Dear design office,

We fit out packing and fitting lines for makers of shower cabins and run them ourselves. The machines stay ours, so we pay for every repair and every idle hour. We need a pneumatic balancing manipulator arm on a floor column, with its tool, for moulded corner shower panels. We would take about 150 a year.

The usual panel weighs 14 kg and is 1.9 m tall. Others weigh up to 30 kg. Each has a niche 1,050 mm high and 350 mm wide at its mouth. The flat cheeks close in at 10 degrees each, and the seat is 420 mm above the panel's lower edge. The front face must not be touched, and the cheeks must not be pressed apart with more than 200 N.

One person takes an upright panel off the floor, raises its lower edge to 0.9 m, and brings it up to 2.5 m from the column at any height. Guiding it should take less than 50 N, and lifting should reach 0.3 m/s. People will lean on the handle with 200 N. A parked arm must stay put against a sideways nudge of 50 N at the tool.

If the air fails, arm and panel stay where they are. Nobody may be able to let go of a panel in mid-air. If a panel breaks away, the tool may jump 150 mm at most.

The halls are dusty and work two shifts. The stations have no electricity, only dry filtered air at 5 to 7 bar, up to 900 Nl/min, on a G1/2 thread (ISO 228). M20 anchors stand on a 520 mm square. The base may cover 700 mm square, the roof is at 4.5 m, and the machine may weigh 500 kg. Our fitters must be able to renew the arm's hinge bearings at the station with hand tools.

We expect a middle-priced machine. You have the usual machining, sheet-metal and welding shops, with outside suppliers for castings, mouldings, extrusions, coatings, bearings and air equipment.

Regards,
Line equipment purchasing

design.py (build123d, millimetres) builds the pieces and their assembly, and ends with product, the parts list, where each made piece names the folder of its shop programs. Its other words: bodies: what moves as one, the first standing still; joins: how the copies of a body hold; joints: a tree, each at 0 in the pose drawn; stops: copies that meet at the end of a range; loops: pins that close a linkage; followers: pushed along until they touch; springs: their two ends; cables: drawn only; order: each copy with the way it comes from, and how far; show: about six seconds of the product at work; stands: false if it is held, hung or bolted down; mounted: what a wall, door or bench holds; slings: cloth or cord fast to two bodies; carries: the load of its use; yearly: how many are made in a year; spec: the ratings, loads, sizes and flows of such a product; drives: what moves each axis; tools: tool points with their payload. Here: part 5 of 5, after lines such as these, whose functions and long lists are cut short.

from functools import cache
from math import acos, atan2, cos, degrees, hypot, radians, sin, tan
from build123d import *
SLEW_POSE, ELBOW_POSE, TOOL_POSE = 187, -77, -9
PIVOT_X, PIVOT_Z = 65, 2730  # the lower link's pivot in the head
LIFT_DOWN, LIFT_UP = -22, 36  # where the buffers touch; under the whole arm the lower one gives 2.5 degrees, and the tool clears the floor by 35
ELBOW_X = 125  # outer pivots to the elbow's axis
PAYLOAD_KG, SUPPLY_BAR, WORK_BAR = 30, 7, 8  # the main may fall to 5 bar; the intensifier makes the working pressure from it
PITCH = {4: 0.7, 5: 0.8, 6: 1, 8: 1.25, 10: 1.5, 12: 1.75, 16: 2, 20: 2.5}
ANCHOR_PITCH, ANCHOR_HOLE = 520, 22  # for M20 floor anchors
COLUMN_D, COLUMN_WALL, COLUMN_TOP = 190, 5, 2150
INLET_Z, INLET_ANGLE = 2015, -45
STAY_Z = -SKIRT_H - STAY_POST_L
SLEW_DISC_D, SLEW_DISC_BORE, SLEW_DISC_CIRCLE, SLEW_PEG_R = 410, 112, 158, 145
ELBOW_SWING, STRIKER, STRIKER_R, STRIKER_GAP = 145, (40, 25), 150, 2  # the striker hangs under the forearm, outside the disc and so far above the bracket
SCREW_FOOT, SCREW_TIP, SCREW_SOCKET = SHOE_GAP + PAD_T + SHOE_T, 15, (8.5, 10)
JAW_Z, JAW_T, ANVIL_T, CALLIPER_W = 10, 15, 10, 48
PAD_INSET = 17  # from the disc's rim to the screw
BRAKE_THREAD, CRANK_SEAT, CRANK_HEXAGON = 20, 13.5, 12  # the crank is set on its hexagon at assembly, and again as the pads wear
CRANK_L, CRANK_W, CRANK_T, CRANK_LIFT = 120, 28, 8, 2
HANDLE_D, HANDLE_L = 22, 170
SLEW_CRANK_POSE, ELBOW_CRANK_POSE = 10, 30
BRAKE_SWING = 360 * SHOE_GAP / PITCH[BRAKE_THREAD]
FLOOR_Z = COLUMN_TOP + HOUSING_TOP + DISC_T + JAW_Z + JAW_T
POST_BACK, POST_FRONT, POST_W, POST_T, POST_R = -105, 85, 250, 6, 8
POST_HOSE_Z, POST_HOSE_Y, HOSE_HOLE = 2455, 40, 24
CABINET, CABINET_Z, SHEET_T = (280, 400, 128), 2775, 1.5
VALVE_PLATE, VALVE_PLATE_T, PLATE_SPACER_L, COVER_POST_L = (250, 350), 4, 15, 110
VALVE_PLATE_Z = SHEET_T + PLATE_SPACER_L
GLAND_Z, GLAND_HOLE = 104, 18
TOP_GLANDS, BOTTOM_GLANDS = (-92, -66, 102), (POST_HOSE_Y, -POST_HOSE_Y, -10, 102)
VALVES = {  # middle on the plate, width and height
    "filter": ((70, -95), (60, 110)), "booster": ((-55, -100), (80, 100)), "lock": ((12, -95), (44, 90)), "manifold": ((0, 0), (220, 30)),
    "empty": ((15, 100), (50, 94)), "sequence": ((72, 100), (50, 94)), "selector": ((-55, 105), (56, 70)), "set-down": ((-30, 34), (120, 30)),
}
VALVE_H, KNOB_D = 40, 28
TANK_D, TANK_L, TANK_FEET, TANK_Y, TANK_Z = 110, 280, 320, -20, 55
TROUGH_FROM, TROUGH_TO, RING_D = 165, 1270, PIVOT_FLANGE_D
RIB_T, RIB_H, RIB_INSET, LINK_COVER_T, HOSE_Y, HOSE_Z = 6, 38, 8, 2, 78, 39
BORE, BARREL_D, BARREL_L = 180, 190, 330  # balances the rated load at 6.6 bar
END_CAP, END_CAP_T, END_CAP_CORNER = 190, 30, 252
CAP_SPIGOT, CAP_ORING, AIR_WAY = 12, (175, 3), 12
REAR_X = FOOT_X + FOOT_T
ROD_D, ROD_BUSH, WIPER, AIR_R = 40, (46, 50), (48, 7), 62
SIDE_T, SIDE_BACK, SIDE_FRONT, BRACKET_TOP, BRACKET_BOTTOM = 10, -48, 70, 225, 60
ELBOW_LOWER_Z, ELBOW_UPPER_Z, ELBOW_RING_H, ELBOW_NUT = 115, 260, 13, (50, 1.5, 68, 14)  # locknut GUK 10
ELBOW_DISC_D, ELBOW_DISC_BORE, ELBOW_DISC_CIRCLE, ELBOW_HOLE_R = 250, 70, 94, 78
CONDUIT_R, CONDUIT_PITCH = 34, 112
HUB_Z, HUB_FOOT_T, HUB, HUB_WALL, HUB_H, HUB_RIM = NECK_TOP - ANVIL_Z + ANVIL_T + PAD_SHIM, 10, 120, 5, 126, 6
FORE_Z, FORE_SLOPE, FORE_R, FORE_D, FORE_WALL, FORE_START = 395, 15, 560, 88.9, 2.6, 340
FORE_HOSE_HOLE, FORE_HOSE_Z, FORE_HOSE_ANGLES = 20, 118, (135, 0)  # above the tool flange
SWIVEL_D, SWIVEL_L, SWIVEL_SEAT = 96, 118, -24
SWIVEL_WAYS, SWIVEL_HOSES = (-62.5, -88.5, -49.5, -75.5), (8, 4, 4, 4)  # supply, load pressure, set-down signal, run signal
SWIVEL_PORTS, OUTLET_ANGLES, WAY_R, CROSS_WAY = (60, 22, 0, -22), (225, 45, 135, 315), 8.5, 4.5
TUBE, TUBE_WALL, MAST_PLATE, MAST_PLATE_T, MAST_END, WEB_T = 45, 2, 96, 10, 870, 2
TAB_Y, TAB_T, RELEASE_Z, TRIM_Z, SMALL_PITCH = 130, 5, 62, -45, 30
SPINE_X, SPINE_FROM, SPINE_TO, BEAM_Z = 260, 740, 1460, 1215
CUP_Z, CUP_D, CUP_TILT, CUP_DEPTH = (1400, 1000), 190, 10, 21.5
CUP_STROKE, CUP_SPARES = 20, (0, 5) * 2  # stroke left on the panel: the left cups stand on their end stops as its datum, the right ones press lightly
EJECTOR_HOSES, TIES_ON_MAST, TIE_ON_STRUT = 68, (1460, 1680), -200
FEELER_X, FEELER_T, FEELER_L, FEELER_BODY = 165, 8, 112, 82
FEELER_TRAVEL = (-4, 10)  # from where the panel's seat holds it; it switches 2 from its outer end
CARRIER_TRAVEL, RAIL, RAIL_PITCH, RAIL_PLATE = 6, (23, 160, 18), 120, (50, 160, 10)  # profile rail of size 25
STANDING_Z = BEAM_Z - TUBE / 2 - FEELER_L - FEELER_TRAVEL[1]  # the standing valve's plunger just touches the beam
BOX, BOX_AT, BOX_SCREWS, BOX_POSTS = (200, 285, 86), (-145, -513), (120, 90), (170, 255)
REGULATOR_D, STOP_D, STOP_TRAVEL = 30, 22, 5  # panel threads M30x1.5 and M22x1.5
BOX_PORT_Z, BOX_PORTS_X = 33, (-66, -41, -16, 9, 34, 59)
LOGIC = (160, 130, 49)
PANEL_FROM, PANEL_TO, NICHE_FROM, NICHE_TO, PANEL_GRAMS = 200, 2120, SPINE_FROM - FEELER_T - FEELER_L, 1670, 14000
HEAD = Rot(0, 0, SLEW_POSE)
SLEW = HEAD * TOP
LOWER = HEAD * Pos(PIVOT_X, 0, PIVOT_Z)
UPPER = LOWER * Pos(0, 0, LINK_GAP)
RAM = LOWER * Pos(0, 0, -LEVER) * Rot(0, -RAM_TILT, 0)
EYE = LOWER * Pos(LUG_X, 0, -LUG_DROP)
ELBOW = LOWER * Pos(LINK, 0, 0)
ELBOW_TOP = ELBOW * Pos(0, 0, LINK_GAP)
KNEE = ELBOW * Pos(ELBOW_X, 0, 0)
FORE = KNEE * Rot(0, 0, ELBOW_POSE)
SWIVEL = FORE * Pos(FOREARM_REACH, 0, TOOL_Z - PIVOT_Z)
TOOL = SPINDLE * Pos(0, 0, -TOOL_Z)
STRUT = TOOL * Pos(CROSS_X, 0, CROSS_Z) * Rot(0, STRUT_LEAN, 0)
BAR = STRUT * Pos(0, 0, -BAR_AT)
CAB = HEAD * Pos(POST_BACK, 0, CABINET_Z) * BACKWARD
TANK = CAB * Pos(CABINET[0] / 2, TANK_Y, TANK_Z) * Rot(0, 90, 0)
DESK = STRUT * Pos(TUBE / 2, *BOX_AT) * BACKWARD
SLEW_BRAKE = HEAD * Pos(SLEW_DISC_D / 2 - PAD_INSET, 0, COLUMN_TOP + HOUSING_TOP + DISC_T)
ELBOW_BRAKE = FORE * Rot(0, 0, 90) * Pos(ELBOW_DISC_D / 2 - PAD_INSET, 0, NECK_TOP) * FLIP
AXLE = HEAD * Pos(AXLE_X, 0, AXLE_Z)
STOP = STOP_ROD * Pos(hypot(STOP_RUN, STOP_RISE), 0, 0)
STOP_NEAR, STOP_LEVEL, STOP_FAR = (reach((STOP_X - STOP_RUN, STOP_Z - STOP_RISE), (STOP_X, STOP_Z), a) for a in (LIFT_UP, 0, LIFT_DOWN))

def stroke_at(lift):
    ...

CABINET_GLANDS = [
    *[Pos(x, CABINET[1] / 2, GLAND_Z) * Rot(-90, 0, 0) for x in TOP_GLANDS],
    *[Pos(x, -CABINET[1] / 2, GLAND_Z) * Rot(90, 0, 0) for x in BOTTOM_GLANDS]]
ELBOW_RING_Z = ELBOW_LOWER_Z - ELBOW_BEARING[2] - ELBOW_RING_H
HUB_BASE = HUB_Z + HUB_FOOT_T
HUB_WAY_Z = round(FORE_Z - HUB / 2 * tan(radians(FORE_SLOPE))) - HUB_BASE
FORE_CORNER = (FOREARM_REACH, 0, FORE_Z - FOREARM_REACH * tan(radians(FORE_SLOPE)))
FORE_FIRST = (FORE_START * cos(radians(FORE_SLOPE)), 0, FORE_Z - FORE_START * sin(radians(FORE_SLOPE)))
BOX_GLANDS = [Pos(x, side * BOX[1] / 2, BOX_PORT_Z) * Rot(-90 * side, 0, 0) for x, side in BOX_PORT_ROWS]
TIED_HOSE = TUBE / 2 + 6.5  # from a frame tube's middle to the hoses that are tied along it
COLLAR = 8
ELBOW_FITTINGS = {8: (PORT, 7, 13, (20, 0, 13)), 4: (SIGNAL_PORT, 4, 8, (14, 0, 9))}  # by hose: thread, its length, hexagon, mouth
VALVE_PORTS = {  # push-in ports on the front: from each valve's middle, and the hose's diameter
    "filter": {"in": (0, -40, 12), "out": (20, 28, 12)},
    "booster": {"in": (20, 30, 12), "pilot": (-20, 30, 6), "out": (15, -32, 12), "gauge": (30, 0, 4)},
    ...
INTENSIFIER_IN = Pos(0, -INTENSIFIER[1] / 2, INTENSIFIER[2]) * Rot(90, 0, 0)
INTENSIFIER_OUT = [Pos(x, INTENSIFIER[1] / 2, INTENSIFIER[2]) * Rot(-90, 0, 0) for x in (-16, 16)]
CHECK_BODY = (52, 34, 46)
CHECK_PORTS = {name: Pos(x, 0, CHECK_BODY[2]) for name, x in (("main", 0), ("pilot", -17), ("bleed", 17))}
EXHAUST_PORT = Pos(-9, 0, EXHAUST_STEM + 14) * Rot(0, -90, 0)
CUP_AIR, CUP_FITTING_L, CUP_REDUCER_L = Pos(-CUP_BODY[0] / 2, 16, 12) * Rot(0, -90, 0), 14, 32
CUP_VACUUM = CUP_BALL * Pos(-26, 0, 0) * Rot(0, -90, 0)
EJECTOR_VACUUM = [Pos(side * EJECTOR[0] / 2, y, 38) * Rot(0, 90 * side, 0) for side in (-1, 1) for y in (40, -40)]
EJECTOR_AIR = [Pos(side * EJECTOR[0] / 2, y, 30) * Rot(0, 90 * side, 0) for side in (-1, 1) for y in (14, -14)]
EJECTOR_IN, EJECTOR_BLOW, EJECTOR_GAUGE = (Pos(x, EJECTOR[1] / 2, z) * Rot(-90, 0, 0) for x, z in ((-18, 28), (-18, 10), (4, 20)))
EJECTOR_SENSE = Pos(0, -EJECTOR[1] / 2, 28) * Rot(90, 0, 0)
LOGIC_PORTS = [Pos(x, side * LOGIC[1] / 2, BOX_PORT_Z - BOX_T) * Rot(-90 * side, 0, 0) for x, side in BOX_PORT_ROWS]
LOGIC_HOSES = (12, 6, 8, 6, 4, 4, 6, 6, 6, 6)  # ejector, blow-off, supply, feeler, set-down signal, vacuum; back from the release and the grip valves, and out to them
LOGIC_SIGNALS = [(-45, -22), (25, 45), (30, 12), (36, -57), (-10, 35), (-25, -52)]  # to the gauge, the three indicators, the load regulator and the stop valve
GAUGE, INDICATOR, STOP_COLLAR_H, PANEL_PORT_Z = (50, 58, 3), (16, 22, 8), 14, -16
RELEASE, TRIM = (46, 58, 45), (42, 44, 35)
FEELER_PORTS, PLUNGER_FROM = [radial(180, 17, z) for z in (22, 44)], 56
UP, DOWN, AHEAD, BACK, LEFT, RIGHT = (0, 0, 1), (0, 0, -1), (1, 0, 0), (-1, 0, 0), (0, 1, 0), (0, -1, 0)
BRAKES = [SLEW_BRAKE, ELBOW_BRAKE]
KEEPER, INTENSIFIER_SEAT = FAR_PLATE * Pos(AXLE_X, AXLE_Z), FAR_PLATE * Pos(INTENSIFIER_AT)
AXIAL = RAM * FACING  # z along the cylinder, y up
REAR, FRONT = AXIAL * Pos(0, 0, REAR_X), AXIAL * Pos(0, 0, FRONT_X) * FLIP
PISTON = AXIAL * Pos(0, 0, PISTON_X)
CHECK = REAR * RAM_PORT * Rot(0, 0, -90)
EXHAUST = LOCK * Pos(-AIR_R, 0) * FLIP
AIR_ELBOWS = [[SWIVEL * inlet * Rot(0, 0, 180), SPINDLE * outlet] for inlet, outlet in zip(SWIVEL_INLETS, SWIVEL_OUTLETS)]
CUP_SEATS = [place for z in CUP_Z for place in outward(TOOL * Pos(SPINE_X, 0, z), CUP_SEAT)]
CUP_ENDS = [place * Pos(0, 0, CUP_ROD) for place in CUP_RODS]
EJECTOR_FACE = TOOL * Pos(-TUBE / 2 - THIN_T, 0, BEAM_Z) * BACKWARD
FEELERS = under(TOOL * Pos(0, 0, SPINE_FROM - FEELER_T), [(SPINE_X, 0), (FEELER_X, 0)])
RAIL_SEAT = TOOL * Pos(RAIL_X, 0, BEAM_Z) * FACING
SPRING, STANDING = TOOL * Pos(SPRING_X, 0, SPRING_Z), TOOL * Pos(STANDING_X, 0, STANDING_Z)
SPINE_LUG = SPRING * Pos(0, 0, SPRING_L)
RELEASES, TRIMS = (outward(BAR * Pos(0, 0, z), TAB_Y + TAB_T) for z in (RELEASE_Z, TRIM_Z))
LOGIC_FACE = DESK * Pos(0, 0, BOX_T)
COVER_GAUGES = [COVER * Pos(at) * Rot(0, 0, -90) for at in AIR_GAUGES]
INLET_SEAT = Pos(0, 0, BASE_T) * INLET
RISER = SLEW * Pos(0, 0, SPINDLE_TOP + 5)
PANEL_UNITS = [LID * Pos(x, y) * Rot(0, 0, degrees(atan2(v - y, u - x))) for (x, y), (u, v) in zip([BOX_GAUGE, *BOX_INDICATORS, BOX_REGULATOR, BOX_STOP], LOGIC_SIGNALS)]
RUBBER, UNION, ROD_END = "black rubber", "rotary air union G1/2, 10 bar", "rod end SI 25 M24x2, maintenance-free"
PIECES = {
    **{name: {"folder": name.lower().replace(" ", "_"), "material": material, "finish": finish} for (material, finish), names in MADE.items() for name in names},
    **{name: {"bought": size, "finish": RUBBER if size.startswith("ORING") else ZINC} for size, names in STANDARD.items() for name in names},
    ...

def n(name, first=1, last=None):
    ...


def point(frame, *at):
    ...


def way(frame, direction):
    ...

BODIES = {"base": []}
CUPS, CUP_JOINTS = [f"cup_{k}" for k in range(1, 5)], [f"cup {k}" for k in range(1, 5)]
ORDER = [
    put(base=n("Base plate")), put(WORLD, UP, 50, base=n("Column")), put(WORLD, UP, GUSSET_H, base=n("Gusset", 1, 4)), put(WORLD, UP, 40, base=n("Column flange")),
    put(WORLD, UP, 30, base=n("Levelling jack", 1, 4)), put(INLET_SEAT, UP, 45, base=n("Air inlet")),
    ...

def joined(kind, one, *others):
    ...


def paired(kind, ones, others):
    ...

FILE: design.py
# All welds are MAG fillets. The taper bearings' locknuts set their preload, and bear on no shoulder.
JOINS = [
    *joined("weld", "Column-1", n("Base plate"), n("Gusset", 1, 4), n("Column flange")), *joined("weld", "Base plate-1", n("Gusset", 1, 4)),
    *joined("weld", "Slew housing-1", n("Housing flange")), *joined("press", "Slew housing-1", n("Slew bearing cup", 1, 2), n("Slew seal", 1, 2)),
    *joined("weld", "Head post-1", n("Head floor"), n("Head front"), n("Head plate", 1, 2)), *joined("weld", "Head floor-1", n("Head front")),
    *paired("glue", n("Brake pad", 1, 4), n("Calliper anvil") + n("Elbow calliper arm") + n("Brake shoe", 1, 2)), *paired("glue", n("Bumper", 1, 4), n("Bumper plate", 1, 4)),
    *joined("press", "Elbow arm pin-1", n("Hub foot"), n("Elbow calliper arm")), *[join for pin in n("Slew arm pin", 1, 2) for join in joined("press", pin, n("Head floor"), n("Slew calliper arm"))],
    *joined("weld", "Lower link-1", n("Link rib", 1, 2), n("Cylinder lug", 1, 2), n("Link cover"), n("Inner cheek", 1, 2), n("Outer cheek", 1, 2)),
    *joined("weld", "Head boss-1", n("Inner cheek", 1, 2)), *paired("weld", n("Bearing ring", 1, 2), n("Outer cheek", 1, 2)),
    *joined("weld", "Link cover-1", n("Link rib", 1, 2), n("Cylinder lug", 1, 2)),
    *joined("weld", "Hose tube-1", n("Link rib", 1, 2)), *joined("press", "Hose tube-1", n("Tube bush", 1, 2)),
    *joined("weld", "Upper link-1", n("Head boss", 2), n("Upper boss"), n("Stop lug", 1, 2)),
    *joined("press", "Stop rod-1", n("Buffer", 1, 2)),
    *joined("weld", "Foot plate-1", n("Foot lug", 1, 2)), *joined("weld", "Head boss-3", n("Foot lug", 1, 2)),
    *joined("press", "Front cap-1", n("Rod bush"), n("Rod wiper"), n("Rod bellows")), *joined("clamp", "Rod bellows-1", n("Bellows clip"), n("Rod clip")),
    *[join for side in n("Elbow side", 1, 2) for join in joined("weld", side, n("Elbow sole"), n("Elbow deck"), n("Elbow boss"), n("Elbow nose"))],
    *[join for plate in n("Elbow sole") + n("Elbow deck") for join in joined("weld", plate, n("Elbow housing"), n("Elbow nose"))],
    *joined("press", "Elbow housing-1", n("Elbow bearing cup", 1, 2), n("Elbow seal", 1, 2)),
    *joined("weld", "Elbow deck-1", n("Elbow stop")), *joined("weld", "Forearm root-1", n("Striker")),
    *joined("weld", "Hub-1", n("Hub foot"), n("Hub top"), n("Forearm root")), *joined("weld", "Forearm-1", n("Forearm root"), n("Forearm flange")),
    *joined("press", "Swivel spindle-1", n("Lower swivel inner ring")),
    *joined("weld", "Mast-1", n("Mast plate"), n("Beam"), n("Web plate", 1, 2), n("Ejector plate"), n("Neck plate", 1, 2)),
    *joined("weld", "Park post-1", n("Mast plate")), *joined("weld", "Beam-1", n("Rail plate")), *joined("weld", "Spring seat-1", n("Web plate", 1, 2), n("Spring guide")),
    *joined("weld", "Spine-1", n("Carriage plate"), n("Spine lug"), n("Cup pad", 1, 4), n("Feeler plate")),
    *joined("weld", "Cross tube-1", n("Neck plate", 1, 2)), *joined("weld", "Strut-1", n("Neck plate", 1, 2), n("Handlebar"), n("Box bracket")),
    *joined("weld", "Handlebar-1", n("Valve tab", 1, 2)), *joined("press", "Handlebar-1", n("Grip", 1, 2)),
    *joined("press", "Cross tube-1", n("Cross tube plug", 1, 2)), *paired("press", n("Frame plug", 1, 4), n("Spine") + n("Strut") + n("Mast") + n("Strut")),
    *paired("tie", n("Cable tie", 1, 3), 2 * n("Mast") + n("Strut")),
    *joined("snap", "Cabinet-1", n("Cabinet grommet", 1, len(CABINET_GLANDS))), *joined("snap", "Control box-1", n("Box grommet", 1, len(BOX_GLANDS))),
    *joined("snap", "Forearm-1", n("Forearm grommet", 1, 2)), *joined("snap", "Ejector plate-1", n("Ejector grommet", 1, 2)),
    *paired("snap", n("Hose grommet", 1, 3), 2 * n("Head post") + n("Head front")),
]


def joint(name, kind, carrier, moves, frame, direction, span=None, **more):
    return {"name": name, "type": kind, "on": carrier, "moves": moves, "at": point(frame, 0, 0, 0), "axis": way(frame, direction), **({"range": span} if span else {}), **more}


def brake_range(disc_d, pose):
    """From where the handle meets the disc's rim to where the pad meets its face."""
    r, rim = disc_d / 2 - PAD_INSET, (disc_d + HANDLE_D) / 2
    return [round(pose - degrees(acos((rim ** 2 - r ** 2 - CRANK_L ** 2) / (2 * r * CRANK_L))), 1), BRAKE_SWING]


ELBOW_RANGE = [round(side * ELBOW_SWING - ELBOW_POSE, 2) for side in (-1, 1)]
BRAKE_RANGES = [brake_range(SLEW_DISC_D, SLEW_CRANK_POSE), brake_range(ELBOW_DISC_D, ELBOW_CRANK_POSE)]
JOINTS = [
    joint("slew", "hinge", "base", "head", SLEW, UP),
    joint("lift", "hinge", "head", "lower_link", LOWER, RIGHT, [LIFT_DOWN, LIFT_UP]),
    joint("upper link", "hinge", "head", "upper_link", UPPER, RIGHT),
    joint("elbow carrier", "hinge", "lower_link", "elbow", ELBOW, RIGHT),
    joint("cylinder swing", "hinge", "head", "barrel", RAM, RIGHT),
    joint("stroke", "slide", "barrel", "piston", PISTON, UP, [stroke_at(LIFT_DOWN), stroke_at(LIFT_UP)]),
    joint("stop rod swing", "hinge", "head", "stop_rod", AXLE, RIGHT),
    joint("stop travel", "slide", "stop_rod", "stop_block", STOP, AHEAD, [STOP_NEAR - STOP_LEVEL, STOP_FAR - STOP_LEVEL]),
    joint("elbow", "hinge", "elbow", "forearm", KNEE * Pos(0, 0, ELBOW_UPPER_Z), UP, ELBOW_RANGE),
    joint("tool swivel", "hinge", "forearm", "tool", SWIVEL * Pos(0, 0, SWIVEL_SEAT), UP),
    joint("slew brake", "screw", "head", "slew_crank", SLEW_BRAKE * Pos(0, 0, JAW_Z), DOWN, BRAKE_RANGES[0], pitch=PITCH[BRAKE_THREAD]),
    joint("elbow brake", "screw", "forearm", "elbow_crank", ELBOW_BRAKE * Pos(0, 0, JAW_Z), DOWN, BRAKE_RANGES[1], pitch=PITCH[BRAKE_THREAD]),
    *[joint(f"{axis} shoe", "hinge", f"{axis}_crank", f"{axis}_shoe", place * Pos(0, 0, SCREW_FOOT + 2), UP) for axis, place in zip(("slew", "elbow"), BRAKES)],
    joint("carrier", "slide", "tool", "carrier", RAIL_SEAT, LEFT, [0, CARRIER_TRAVEL], holds_by="load"),
    joint("standing valve", "slide", "carrier", "standing", STANDING * Pos(0, 0, FEELER_BODY), UP, [FEELER_TRAVEL[0] - FEELER_TRAVEL[1], 0]),
    *[joint(name, "slide", "carrier", cup, place, UP, [spare - CUP_STROKE, spare]) for name, cup, place, spare in zip(CUP_JOINTS, CUPS, CUP_SEATS, CUP_SPARES)],
    joint("feeler", "slide", "carrier", "feeler", FEELERS[1] * Pos(0, 0, FEELER_BODY), UP, list(FEELER_TRAVEL)),
    joint("stop button", "slide", "tool", "stop_button", PANEL_UNITS[5], DOWN, [0, STOP_TRAVEL], holds_by=["Stop valve-1", "Stop button-1"]),
]


# ---------------------------------------------------------------- air lines
def hose(d, *legs, finish=RUBBER):
    """legs: (body, frame, corner, corner, ...); a corner is rounded with four diameters' radius, or with its fourth number."""
    spots = [(body, Vector(point(frame, *at[:3])), at[3] if len(at) > 3 else 4 * d) for body, frame, *ats in legs for at in ats]
    ways = [(b[1] - a[1]).normalized() for a, b in zip(spots, spots[1:])]
    through = [(*spots[0][:2], ways[0])]
    for (body, at, r), before, after in zip(spots[1:], ways, ways[1:]):
        cut = r * tan(radians(before.get_angle(after)) / 2)
        through += [(body, at - before * cut, before), (body, at + after * cut, after)] if cut > 2 else [(body, at, after)]
    through.append((*spots[-1][:2], ways[-1]))
    through = [b for a, b in zip([None, *through], through) if a is None or (b[1] - a[1]).length > 1]
    return {"d": d, "finish": finish, "through": [[body, [round(v, 2) for v in at], [round(v, 4) for v in to]] for body, at, to in through]}


def port(name, which, rise=0):
    (x, y), (u, v, _) = VALVES[name][0], VALVE_PORTS[name][which]
    return x + u, y + v, VALVE_PLATE_Z + VALVE_PLATE_T + VALVE_H + COLLAR + rise


def jumper(one, other, rise=28):
    d = VALVE_PORTS[one[0]][one[1]][2]
    r = min(4 * d, rise, hypot(*(a - b for a, b in zip(port(*one), port(*other)))) / 2)
    return hose(d, ("head", CAB, port(*one), (*port(*one, rise), r), (*port(*other, rise), r), port(*other)))


GLAND_RISE = GLAND_Z - port("filter", "in")[2]


def out_of_cabinet(name, which, x, side):
    d = VALVE_PORTS[name][which][2]
    return "head", CAB, port(name, which), (*port(name, which, GLAND_RISE), min(4 * d, GLAND_RISE)), (x, side * (CABINET[1] / 2 - 12), GLAND_Z, 3 * d)


def to_gauge(name, k):
    z = VALVE_PLATE_Z + VALVE_PLATE_T + COVER_POST_L + SHEET_T + PANEL_PORT_Z
    x, y, _ = port(name, "gauge")
    return hose(4, ("head", CAB, port(name, "gauge"), (x, y, z)), ("head", COVER_GAUGES[k], (GAUGE[0] / 2 + 20, 0, PANEL_PORT_Z), (GAUGE[0] / 2, 0, PANEL_PORT_Z)))


def down_the_post(gland, x, rise=0):
    y = POST_HOSE_Z + rise - CABINET_Z
    return "head", CAB, (gland, -CABINET[1] / 2 - 40, GLAND_Z, 40), (x, y, 55, 40), (x, y, -10)


def to_cylinder(name, which, gland, side, rise, *end):
    """From the cabinet through the head's post to the cylinder; side and rise are its place in the grommets that it shares.
    The free loop behind the cylinder is over 40 longer than the top of the lift needs."""
    y, z = POST_HOSE_Y + side, POST_HOSE_Z + rise
    return hose(
        VALVE_PORTS[name][which][2], out_of_cabinet(name, which, gland, -1), down_the_post(gland, -y, rise),
        ("head", HEAD, (-20, y, z), (35, side, z, 40), (POST_FRONT + 40, side, z, 48), (205 + side, side - 85, z + 7, 60), (165 + side, side - 225, z + 65, 48)), *end)


def along_the_arm(name, which, k):
    """From the cabinet over the head, through the lower link's tube, up the elbow's spindle and down the forearm to passage k of the tool swivel."""
    d, side, signal = SWIVEL_HOSES[k], (6, 0, -4, -8)[k], min(k, 1)
    apart, y, top = signal * (side + 4), HOSE_Y + side, 3060 - 10 * signal
    x, angle, mouth = TOP_GLANDS[signal] - apart, FORE_HOSE_ANGLES[signal], ELBOW_FITTINGS[d][3]
    low = BRACKET_BOTTOM - 3 - CONDUIT_R
    return hose(
        d, out_of_cabinet(name, which, x, 1), ("head", HEAD, (POST_BACK - GLAND_Z, -x, top, 70), (-20, y, top, 70), (-20, y, PIVOT_Z + HOSE_Z, 60)),
        ("lower_link", LOWER, (TROUGH_FROM - 10, y, HOSE_Z), (TROUGH_TO + 25, y, HOSE_Z, 50)),
        ("elbow", ELBOW, (0, side + 20, HOSE_Z - 2, 60), (50, side, low, 60), (ELBOW_X, side, low, CONDUIT_R), (ELBOW_X, side, ELBOW_RING_Z)),
        ("forearm", FORE, (0, side, HUB_Z), (0, side, HUB_BASE + HUB_WAY_Z + 8, 28), (FORE_FIRST[0], side, FORE_FIRST[2]), (FORE_CORNER[0], side, FORE_CORNER[2], FORE_R - 50)),
        ("forearm", SWIVEL * Rot(0, 0, angle), (4, apart, FORE_HOSE_Z + 8, 25), (82, apart, FORE_HOSE_Z - 6, 25)),
        ("forearm", SWIVEL * Rot(0, 0, (angle + SWIVEL_PORTS[k]) / 2), (86, apart, 45, 40)), ("forearm", SWIVEL * Rot(0, 0, SWIVEL_PORTS[k]), (82, 0, -4, 30)),
        ("forearm", AIR_ELBOWS[k][0], (mouth[0] + d + 2, 0, mouth[2], 3 * d + 1), mouth))


def plug(place, lead, body="tool", r=None):
    """Out of a push-in port, to a first corner."""
    return body, place, (0, 0, COLLAR), (0, 0, COLLAR + lead, *([r] if r else []))


def into(place, lead, body="tool", r=None):
    body, place, first, second = plug(place, lead, body, r)
    return body, place, second, first


BOX_PORTS = [LOGIC_FACE * place for place in LOGIC_PORTS]
BOX_LEAD = (BOX[1] - LOGIC[1]) / 2 - COLLAR + 30


def to_cup(k):
    """Vacuum and air for one cup."""
    side, z, j = (1, -1)[k % 2], CUP_Z[k // 2], 2 * (k % 2) + k // 2
    rise, fitting = 1 if z > BEAM_Z else -1, CUP_SEATS[k] * CUP_AIR * Pos(0, 0, (CUP_FITTING_L, CUP_REDUCER_L)[k % 2] - COLLAR)
    return [
        hose(8, plug(EJECTOR_FACE * EJECTOR_VACUUM[j], 100, r=60), ("tool", TOOL, (50, side * 145, BEAM_Z + rise * 70, 70), (120, side * 120, z - rise * 10, 45)),
             into(CUP_ENDS[k] * CUP_VACUUM, 45, CUPS[k])),
        hose(6, plug(EJECTOR_FACE * EJECTOR_AIR[j], 20, r=19), ("tool", TOOL, (-TUBE / 2, side * 68, BEAM_Z + rise * 5), (50, side * 64, BEAM_Z + rise * 5)), into(fitting, 70, "carrier", 40))]


def hand_port(place, size, x):
    return place * Pos(x * size[0] / 2, 0, size[2] / 2) * Rot(0, 90 * x, 0)


def two_hands(k, places, size):
    """Out of the logic block, through the right hand's valve and the left hand's, and back: a signal needs both."""
    z, lead = (RELEASE_Z, TRIM_Z)[k], 42
    return [
        hose(6, plug(BOX_PORTS[8 + k], BOX_LEAD), ("tool", BAR, (68 + 12 * k, -145 - 15 * k, 135)), into(hand_port(places[1], size, 1), 37 + 14 * k)),
        hose(6, plug(hand_port(places[1], size, -1), lead), ("tool", BAR, (-28, -90, z / 12), (-28, 90, z / 12)), into(hand_port(places[0], size, -1), lead)),
        hose(6, plug(hand_port(places[0], size, 1), lead), ("tool", BAR, (28, 90, z / 12), (28, -45 - 10 * k, z / 12), (10, -70 - 20 * k, 135)), into(BOX_PORTS[6 + k], BOX_LEAD))]


def along_the_strut(x, layer=0, up=False):
    spots = [(x, -TIED_HOSE - 3.2 * layer, TIE_ON_STRUT + rise) for rise in (40, -40)]
    return "tool", STRUT, *(spots[::-1] if up else spots)


def from_the_swivel(k, round_the_mast, x, layer, *end):
    """From passage k of the tool swivel down the strut."""
    d, y = SWIVEL_HOSES[k], (-52, -43, -39, -35)[k]
    mouth = ELBOW_FITTINGS[d][3]
    return hose(d, ("tool", AIR_ELBOWS[k][1], mouth, (72 if d > 4 else 45, 0, mouth[2])), ("tool", TOOL, *round_the_mast, (-215, y, 1935), (-305, y, 1895)),
                ("tool", STRUT, (-35, y + 5, -70, 80)), along_the_strut(x, layer), *end)


def from_the_box(k, x, layer, across, rise, *end):
    """From port k of the logic block up the strut and down the mast; x and across are its places under their ties."""
    return hose(LOGIC_HOSES[k], plug(BOX_PORTS[k], BOX_LEAD), along_the_strut(x, layer, up=True),
                ("tool", TOOL, (-172, -40, 1780 + rise), (-80, 50, 1785 + rise, 40), (across, TIED_HOSE + 3, 1725 + rise),
                 (across, TIED_HOSE, 1695), (across, TIED_HOSE, 1445), (across, TIED_HOSE + 4, 1400)), *end)


def to_standing_valve(k, across):
    """From its place on the mast, in a free bend that follows the carrier's travel."""
    return ("tool", TOOL, (across, TIED_HOSE, STANDING_Z + 22 * k + 30)), into(STANDING * FEELER_PORTS[k], 35, "carrier")


def to_outlet(unit, d, k):
    """In beside the hose of the logic block's port k, to the outlet of a valve in the lid."""
    x, z = BOX_PORTS_X[k], BOX_PORT_Z + 4.2
    return [("tool", DESK, (x, BOX[1] / 2 + 30, z), (x, 110, z, 13), (x - 25, 85, 62, 13)), ("tool", PANEL_UNITS[unit], (0, d / 2 + 18, PANEL_PORT_Z, 13), (0, d / 2, PANEL_PORT_Z))]


def to_lid(k):
    """These have a loop of slack for lifting the lid."""
    x, y = LOGIC_SIGNALS[k]
    return hose(4, ("tool", LOGIC_FACE, (x, y, LOGIC[2]), (x, y, BOX[2] + PANEL_PORT_Z)), ("tool", PANEL_UNITS[k], ((GAUGE[0], *3 * INDICATOR[:1], REGULATOR_D, STOP_D)[k] / 2, 0, PANEL_PORT_Z)))


# There is no electric supply. Two air rails: 5 to 7 bar from the works' main, through its filter and lockable shut-off valve at the wall, and 8 bar behind the intensifier.
#   inlet - rotary union - filter regulator - intensifier - reservoir and manifold - booster, balance regulator, sequence valve, lock valve and tool
#   overpressure: the intensifier can double the main; the safety valve on the reservoir keeps all behind it under 10 bar, and nothing can shut it off
#   a full-speed lift takes 350 Nl/min at the cylinder and 770 from the main; the cabinet's gauges show the working pressure and the balance pressure
#   lift: the selector passes the balance regulator's pressure (5.2 bar, empty) or that of the load regulator in the control box (5.9 bar for 14 kg, 6.6 for 30) to the booster
#   run signal: logic block - stop valve - swivel - sequence valve; it opens the check valve in the cylinder's port, and 2 s later, through the lock valve, the rod lock
#   without it the check valve traps the cylinder's air, and the lock's springs grip the rod within 0.25 s, up and down; nothing drains the cylinder but the bleed screw
#   stop: the stop button vents the run signal; the arm is held, and the cups hold
#   low or lost air: the sequence valve vents the run signal and whistles while the working pressure is still 0.2 bar over the balance; the arm is held where it is
#   lost load: the logic block vents the run signal for 0.3 s or more when the vacuum is weaker than -0.45 bar with the load pressure on; the tool rises 100 mm at most
#     once the vacuum is gone (-0.1 bar) the load memory drops and the run signal returns; the cylinder is at the empty pressure a second before the lock lets go
#   burst hose: the check valve's fuse trips at 0.6 m/s of arm speed, and the lost working pressure sets the lock
#   grip: both grip valves set the grip memory, which feeds the ejector and the cup cylinders; without feed the ejector's check valves keep the vacuum
#   load: vacuum switch (-0.6 bar) and feeler in series set the load memory, which feeds the load regulator; the feeler only sets it
#   release: both release valves take the load pressure off for as long as they are held; a hanging panel only sinks, at 0.3 m/s through the booster's throttle
#   set-down signal: set-down valve (the cylinder is at the empty pressure) - swivel - standing valve (the panel's weight is off the cups) - logic block
#     a hand on the handlebar takes no weight off the cups; only 1 s of this signal with both release valves held clears the memories and feeds the blow-off line
#   the control box's gauge shows the vacuum, and the logic block whistles from -0.5 bar; the indicators show grip, loaded and set down
CABLES = [
    # The supply hose goes on to the works' main
    hose(12, ("base", INLET_SEAT, (0, 0, 20)), ("base", Rot(0, 0, INLET_ANGLE), (200, 0, INLET_Z, 110), (340, 0, 1735, 150), (440, 0, 1660, 70), (585, 60, 1800, 45),
                                                (585, -60, 1560, 45), (760, 50, 1705, 45), (780, 0, 1460)), finish="#d9532b plastic"),
    hose(12, ("base", INLET_SEAT, (0, 0, -26), (0, 0, -COLUMN_D / 2, 36)), ("base", SLEW, (0, 0, STAY_Z - 40 - COLLAR))),
    hose(12, out_of_cabinet("filter", "in", BOTTOM_GLANDS[0], -1), down_the_post(BOTTOM_GLANDS[0], POST_HOSE_Y), ("head", RISER, (0, 0, POST_HOSE_Z - FLOOR_Z - 5), (0, 0, 20))),
    hose(12, out_of_cabinet("filter", "out", BOTTOM_GLANDS[3], -1), ("head", CAB, (BOTTOM_GLANDS[3], -CABINET[1] / 2 - 60, GLAND_Z)), into(INTENSIFIER_SEAT * INTENSIFIER_IN, 112, "head")),
    hose(12, plug(INTENSIFIER_SEAT * INTENSIFIER_OUT[0], 45, "head", 42), into(TANK * Pos(0, TANK_L / 2, TANK_D / 2 + 6) * Rot(-90, 0, 0), 75, "head", 42)),
    hose(12, out_of_cabinet("manifold", "in", TOP_GLANDS[2], 1), ("head", CAB, (TOP_GLANDS[2], CABINET[1] / 2 + 55, GLAND_Z)), into(INTENSIFIER_SEAT * INTENSIFIER_OUT[1], 97, "head")),
    to_cylinder("booster", "out", BOTTOM_GLANDS[1], 2.5, 0, into(CHECK * CHECK_PORTS["main"], 75, "barrel", 48)),
    to_cylinder("sequence", "pilot", BOTTOM_GLANDS[2] + 2.2, -6, 2.2, into(CHECK * CHECK_PORTS["pilot"], 75, "barrel", 48)),
    to_cylinder("lock", "out", BOTTOM_GLANDS[2] - 2.2, -6, -2.2,
                ("barrel", AXIAL, (-200, -20, REAR_X + 45, 48), (-END_CAP / 2 - 12, 0, REAR_X + 130, 60)), into(EXHAUST * EXHAUST_PORT, 28, "barrel")),
    jumper(("manifold", "booster"), ("booster", "in"), rise=36), jumper(("manifold", "empty"), ("empty", "in")), jumper(("manifold", "sequence"), ("sequence", "in")),
    jumper(("manifold", "lock"), ("lock", "in"), rise=20), jumper(("sequence", "lock"), ("lock", "signal"), rise=42), jumper(("sequence", "feed"), ("set-down", "feed"), rise=18),
    jumper(("empty", "out"), ("selector", "empty")), jumper(("selector", "out"), ("booster", "pilot"), rise=52), jumper(("selector", "reference"), ("sequence", "reference"), rise=20),
    jumper(("empty", "gauge"), ("set-down", "reference"), rise=16), jumper(("booster", "gauge"), ("set-down", "sense"), rise=52), to_gauge("manifold", 0), to_gauge("set-down", 1),
    along_the_arm("manifold", "tool", 0), along_the_arm("selector", "load", 1), along_the_arm("set-down", "out", 2), along_the_arm("sequence", "run", 3),
    from_the_swivel(0, [], -15, 0, into(BOX_PORTS[2], BOX_LEAD)),
    from_the_swivel(1, [(42, -43, 1970)], -8, 1, *to_outlet(4, REGULATOR_D, 4)),
    hose(4, ("tool", AIR_ELBOWS[2][1], ELBOW_FITTINGS[4][3], (40, 0, ELBOW_FITTINGS[4][3][2])), ("tool", TOOL, (17, 40, 1960, 40), (17, TIED_HOSE, 1800, 60)), *to_standing_valve(1, 17)),
    from_the_box(4, -8, -1, 12, -14, *to_standing_valve(0, 12)),
    from_the_swivel(3, [], -3.5, 1, *to_outlet(5, STOP_D, 5)),
    from_the_box(0, 13, 0, -15.5, 22, into(EJECTOR_FACE * EJECTOR_IN, 40)), from_the_box(1, 2.5, 1, -6, 10, into(EJECTOR_FACE * EJECTOR_BLOW, 40)),
    from_the_box(5, -3.5, -1, 0, 2, ("tool", TOOL, (-34, TIED_HOSE, 1360)), into(EJECTOR_FACE * EJECTOR_GAUGE, 40)),
    from_the_box(3, 2.5, -1, 6, -6, ("tool", TOOL, (6, TIED_HOSE, 900), (50, 38, 710)), into(FEELERS[1] * FEELER_PORTS[1], 40, "carrier")),
    *[line for k in range(4) for line in to_cup(k)], *two_hands(0, RELEASES, RELEASE), *two_hands(1, TRIMS, TRIM), *[to_lid(k) for k in range(len(PANEL_UNITS))],
    hose(6, plug(EJECTOR_FACE * EJECTOR_SENSE, 50), ("tool", TOOL, (-40, -34, 1060), (-10, -TIED_HOSE, 1010), (-10, -TIED_HOSE, 880), (65, -TIED_HOSE, 725)),
         into(FEELERS[1] * FEELER_PORTS[0], 40, "carrier")),
]


def air(start, end, bore, bar=WORK_BAR):
    return {"of": "air", "bar": bar, "in": start, "out": end, "bore": bore}


THRUST = 3.14 * BORE ** 2 / 4 * WORK_BAR / 10
CUP_THRUSTS = ((500, 590), (80, 90)) * 2  # left at working pressure, into their end stops; right at 1.5 bar, so that the niche is spread with 180 N
product = {
    "name": "Pneumatic balancing manipulator", "yearly": 150, "pieces": PIECES, "bodies": BODIES, "joins": JOINS, "joints": JOINTS, "order": ORDER, "cables": CABLES,
    "loops": [
        {"between": ["upper_link", "elbow"], "at": point(ELBOW_TOP, 0, 0, 0), "axis": way(HEAD, RIGHT)},
        {"between": ["piston", "lower_link"], "at": point(EYE, 0, 0, 0), "axis": way(HEAD, RIGHT)},
        {"between": ["stop_block", "upper_link"], "at": point(STOP, 0, 0, 0), "axis": way(HEAD, RIGHT)}],

    "stops": [
        {"joint": "lift", "at": LIFT_UP, "between": ["Stop block-1", "Buffer-1"]}, {"joint": "lift", "at": LIFT_DOWN, "between": ["Stop block-1", "Buffer-2"]},
        {"joint": "elbow", "at": ELBOW_RANGE[0], "between": ["Striker-1", "Bumper-3"]}, {"joint": "elbow", "at": ELBOW_RANGE[1], "between": ["Striker-1", "Bumper-4"]},
        {"joint": "carrier", "at": 0, "between": ["Spine lug-1", "Spring guide-1"]}, {"joint": "carrier", "at": CARRIER_TRAVEL, "between": ["Limit screw-1", "Spring guide-1"]},
        {"joint": "slew brake", "at": BRAKE_SWING, "between": ["Brake pad-3", "Slew disc-1"]}, {"joint": "elbow brake", "at": BRAKE_SWING, "between": ["Brake pad-4", "Elbow disc-1"]},
        {"joint": "slew brake", "at": BRAKE_RANGES[0][0], "between": ["Brake handle-1", "Slew disc-1"]},
        {"joint": "elbow brake", "at": BRAKE_RANGES[1][0], "between": ["Brake handle-2", "Elbow disc-1"]}],
    "springs": [{"copy": "Carrier spring-1", "from": ["tool", point(SPRING, 0, 0, 0)], "to": ["carrier", point(SPINE_LUG, 0, 0, 0)]}],
    "followers": [{"joint": "standing valve", "between": ["Standing plunger-1", "Beam-1"], "toward": 1}],
    "slings": [["Rod bellows-1", "barrel", "piston"]],
    "drives": [  # the lift cylinder only balances, and its brake is the rod lock; the operator's hand raises the load and turns the three upright axes
        {"joint": "stroke", "by": ["Barrel-1", "Piston-1"], "rated": round(0.97 * THRUST), "peak": round(THRUST), "speed": 30, "brake": True},
        *[{"joint": name, "by": [f"Cup cylinder-{k}", f"Cup rod-{k}"], "rated": rated, "peak": peak, "speed": 100}
          for k, name, (rated, peak) in zip(range(1, 5), CUP_JOINTS, CUP_THRUSTS)]],
    "tools": [{"on": "Spine-1", "at": point(TOOL, SPINE_X, 0, sum(CUP_Z) / 2), "payload_kg": PAYLOAD_KG}],
    "show": [
        {"move": {"stroke": stroke_at(-8.3), "carrier": CARRIER_TRAVEL}, "seconds": 0.7},
        {"move": {name: spare - CUP_STROKE for name, spare in zip(CUP_JOINTS, CUP_SPARES)}, "seconds": 0.4}, {"move": dict.fromkeys(CUP_JOINTS, 0), "seconds": 0.4},
        {"move": {"stroke": stroke_at(28), "carrier": 0}, "seconds": 1.4}, {"move": {"slew": 55, "elbow": 60, "tool swivel": -60}, "seconds": 1.7},
        {"move": {"stroke": stroke_at(10), "tool swivel": 45}, "seconds": 1}, {"move": {"stroke": 0, "slew": 0, "elbow": 0, "tool swivel": 0}, "seconds": 1.6}],
    "carries": [{"on": n("Cup holder", 1, 4), "newtons": 10 * PAYLOAD_KG}],
    "stands": False, "mounted": ["Base plate-1"],
    "spec": {
        "grams": 355000 + PANEL_GRAMS,
        "loads": [{"in": "Barrel-1", "bar": WORK_BAR}, {"on": "Handlebar-1", "newtons": 200, "way": way(TOOL, AHEAD)}],
        "mates": [["Column-1", "G1/2"], ["Base plate-1", f"holes {ANCHOR_PITCH}"]],
        "flows": [
            air(point(SLEW, 0, 0, STAY_Z - 40), point(RISER, 0, 0, 15), 8, SUPPLY_BAR),
            air(point(CHECK, 0, 0, CHECK_BODY[2] + COLLAR - 2), point(REAR, -AIR_R, 0, END_CAP_T + CAP_SPIGOT + 10), 8),
            *[air(*(point(place * Pos(ELBOW_FITTINGS[d][3]), -2, 0, 0) for place in ends), 2) for d, ends in zip(SWIVEL_HOSES, AIR_ELBOWS)]]},
}
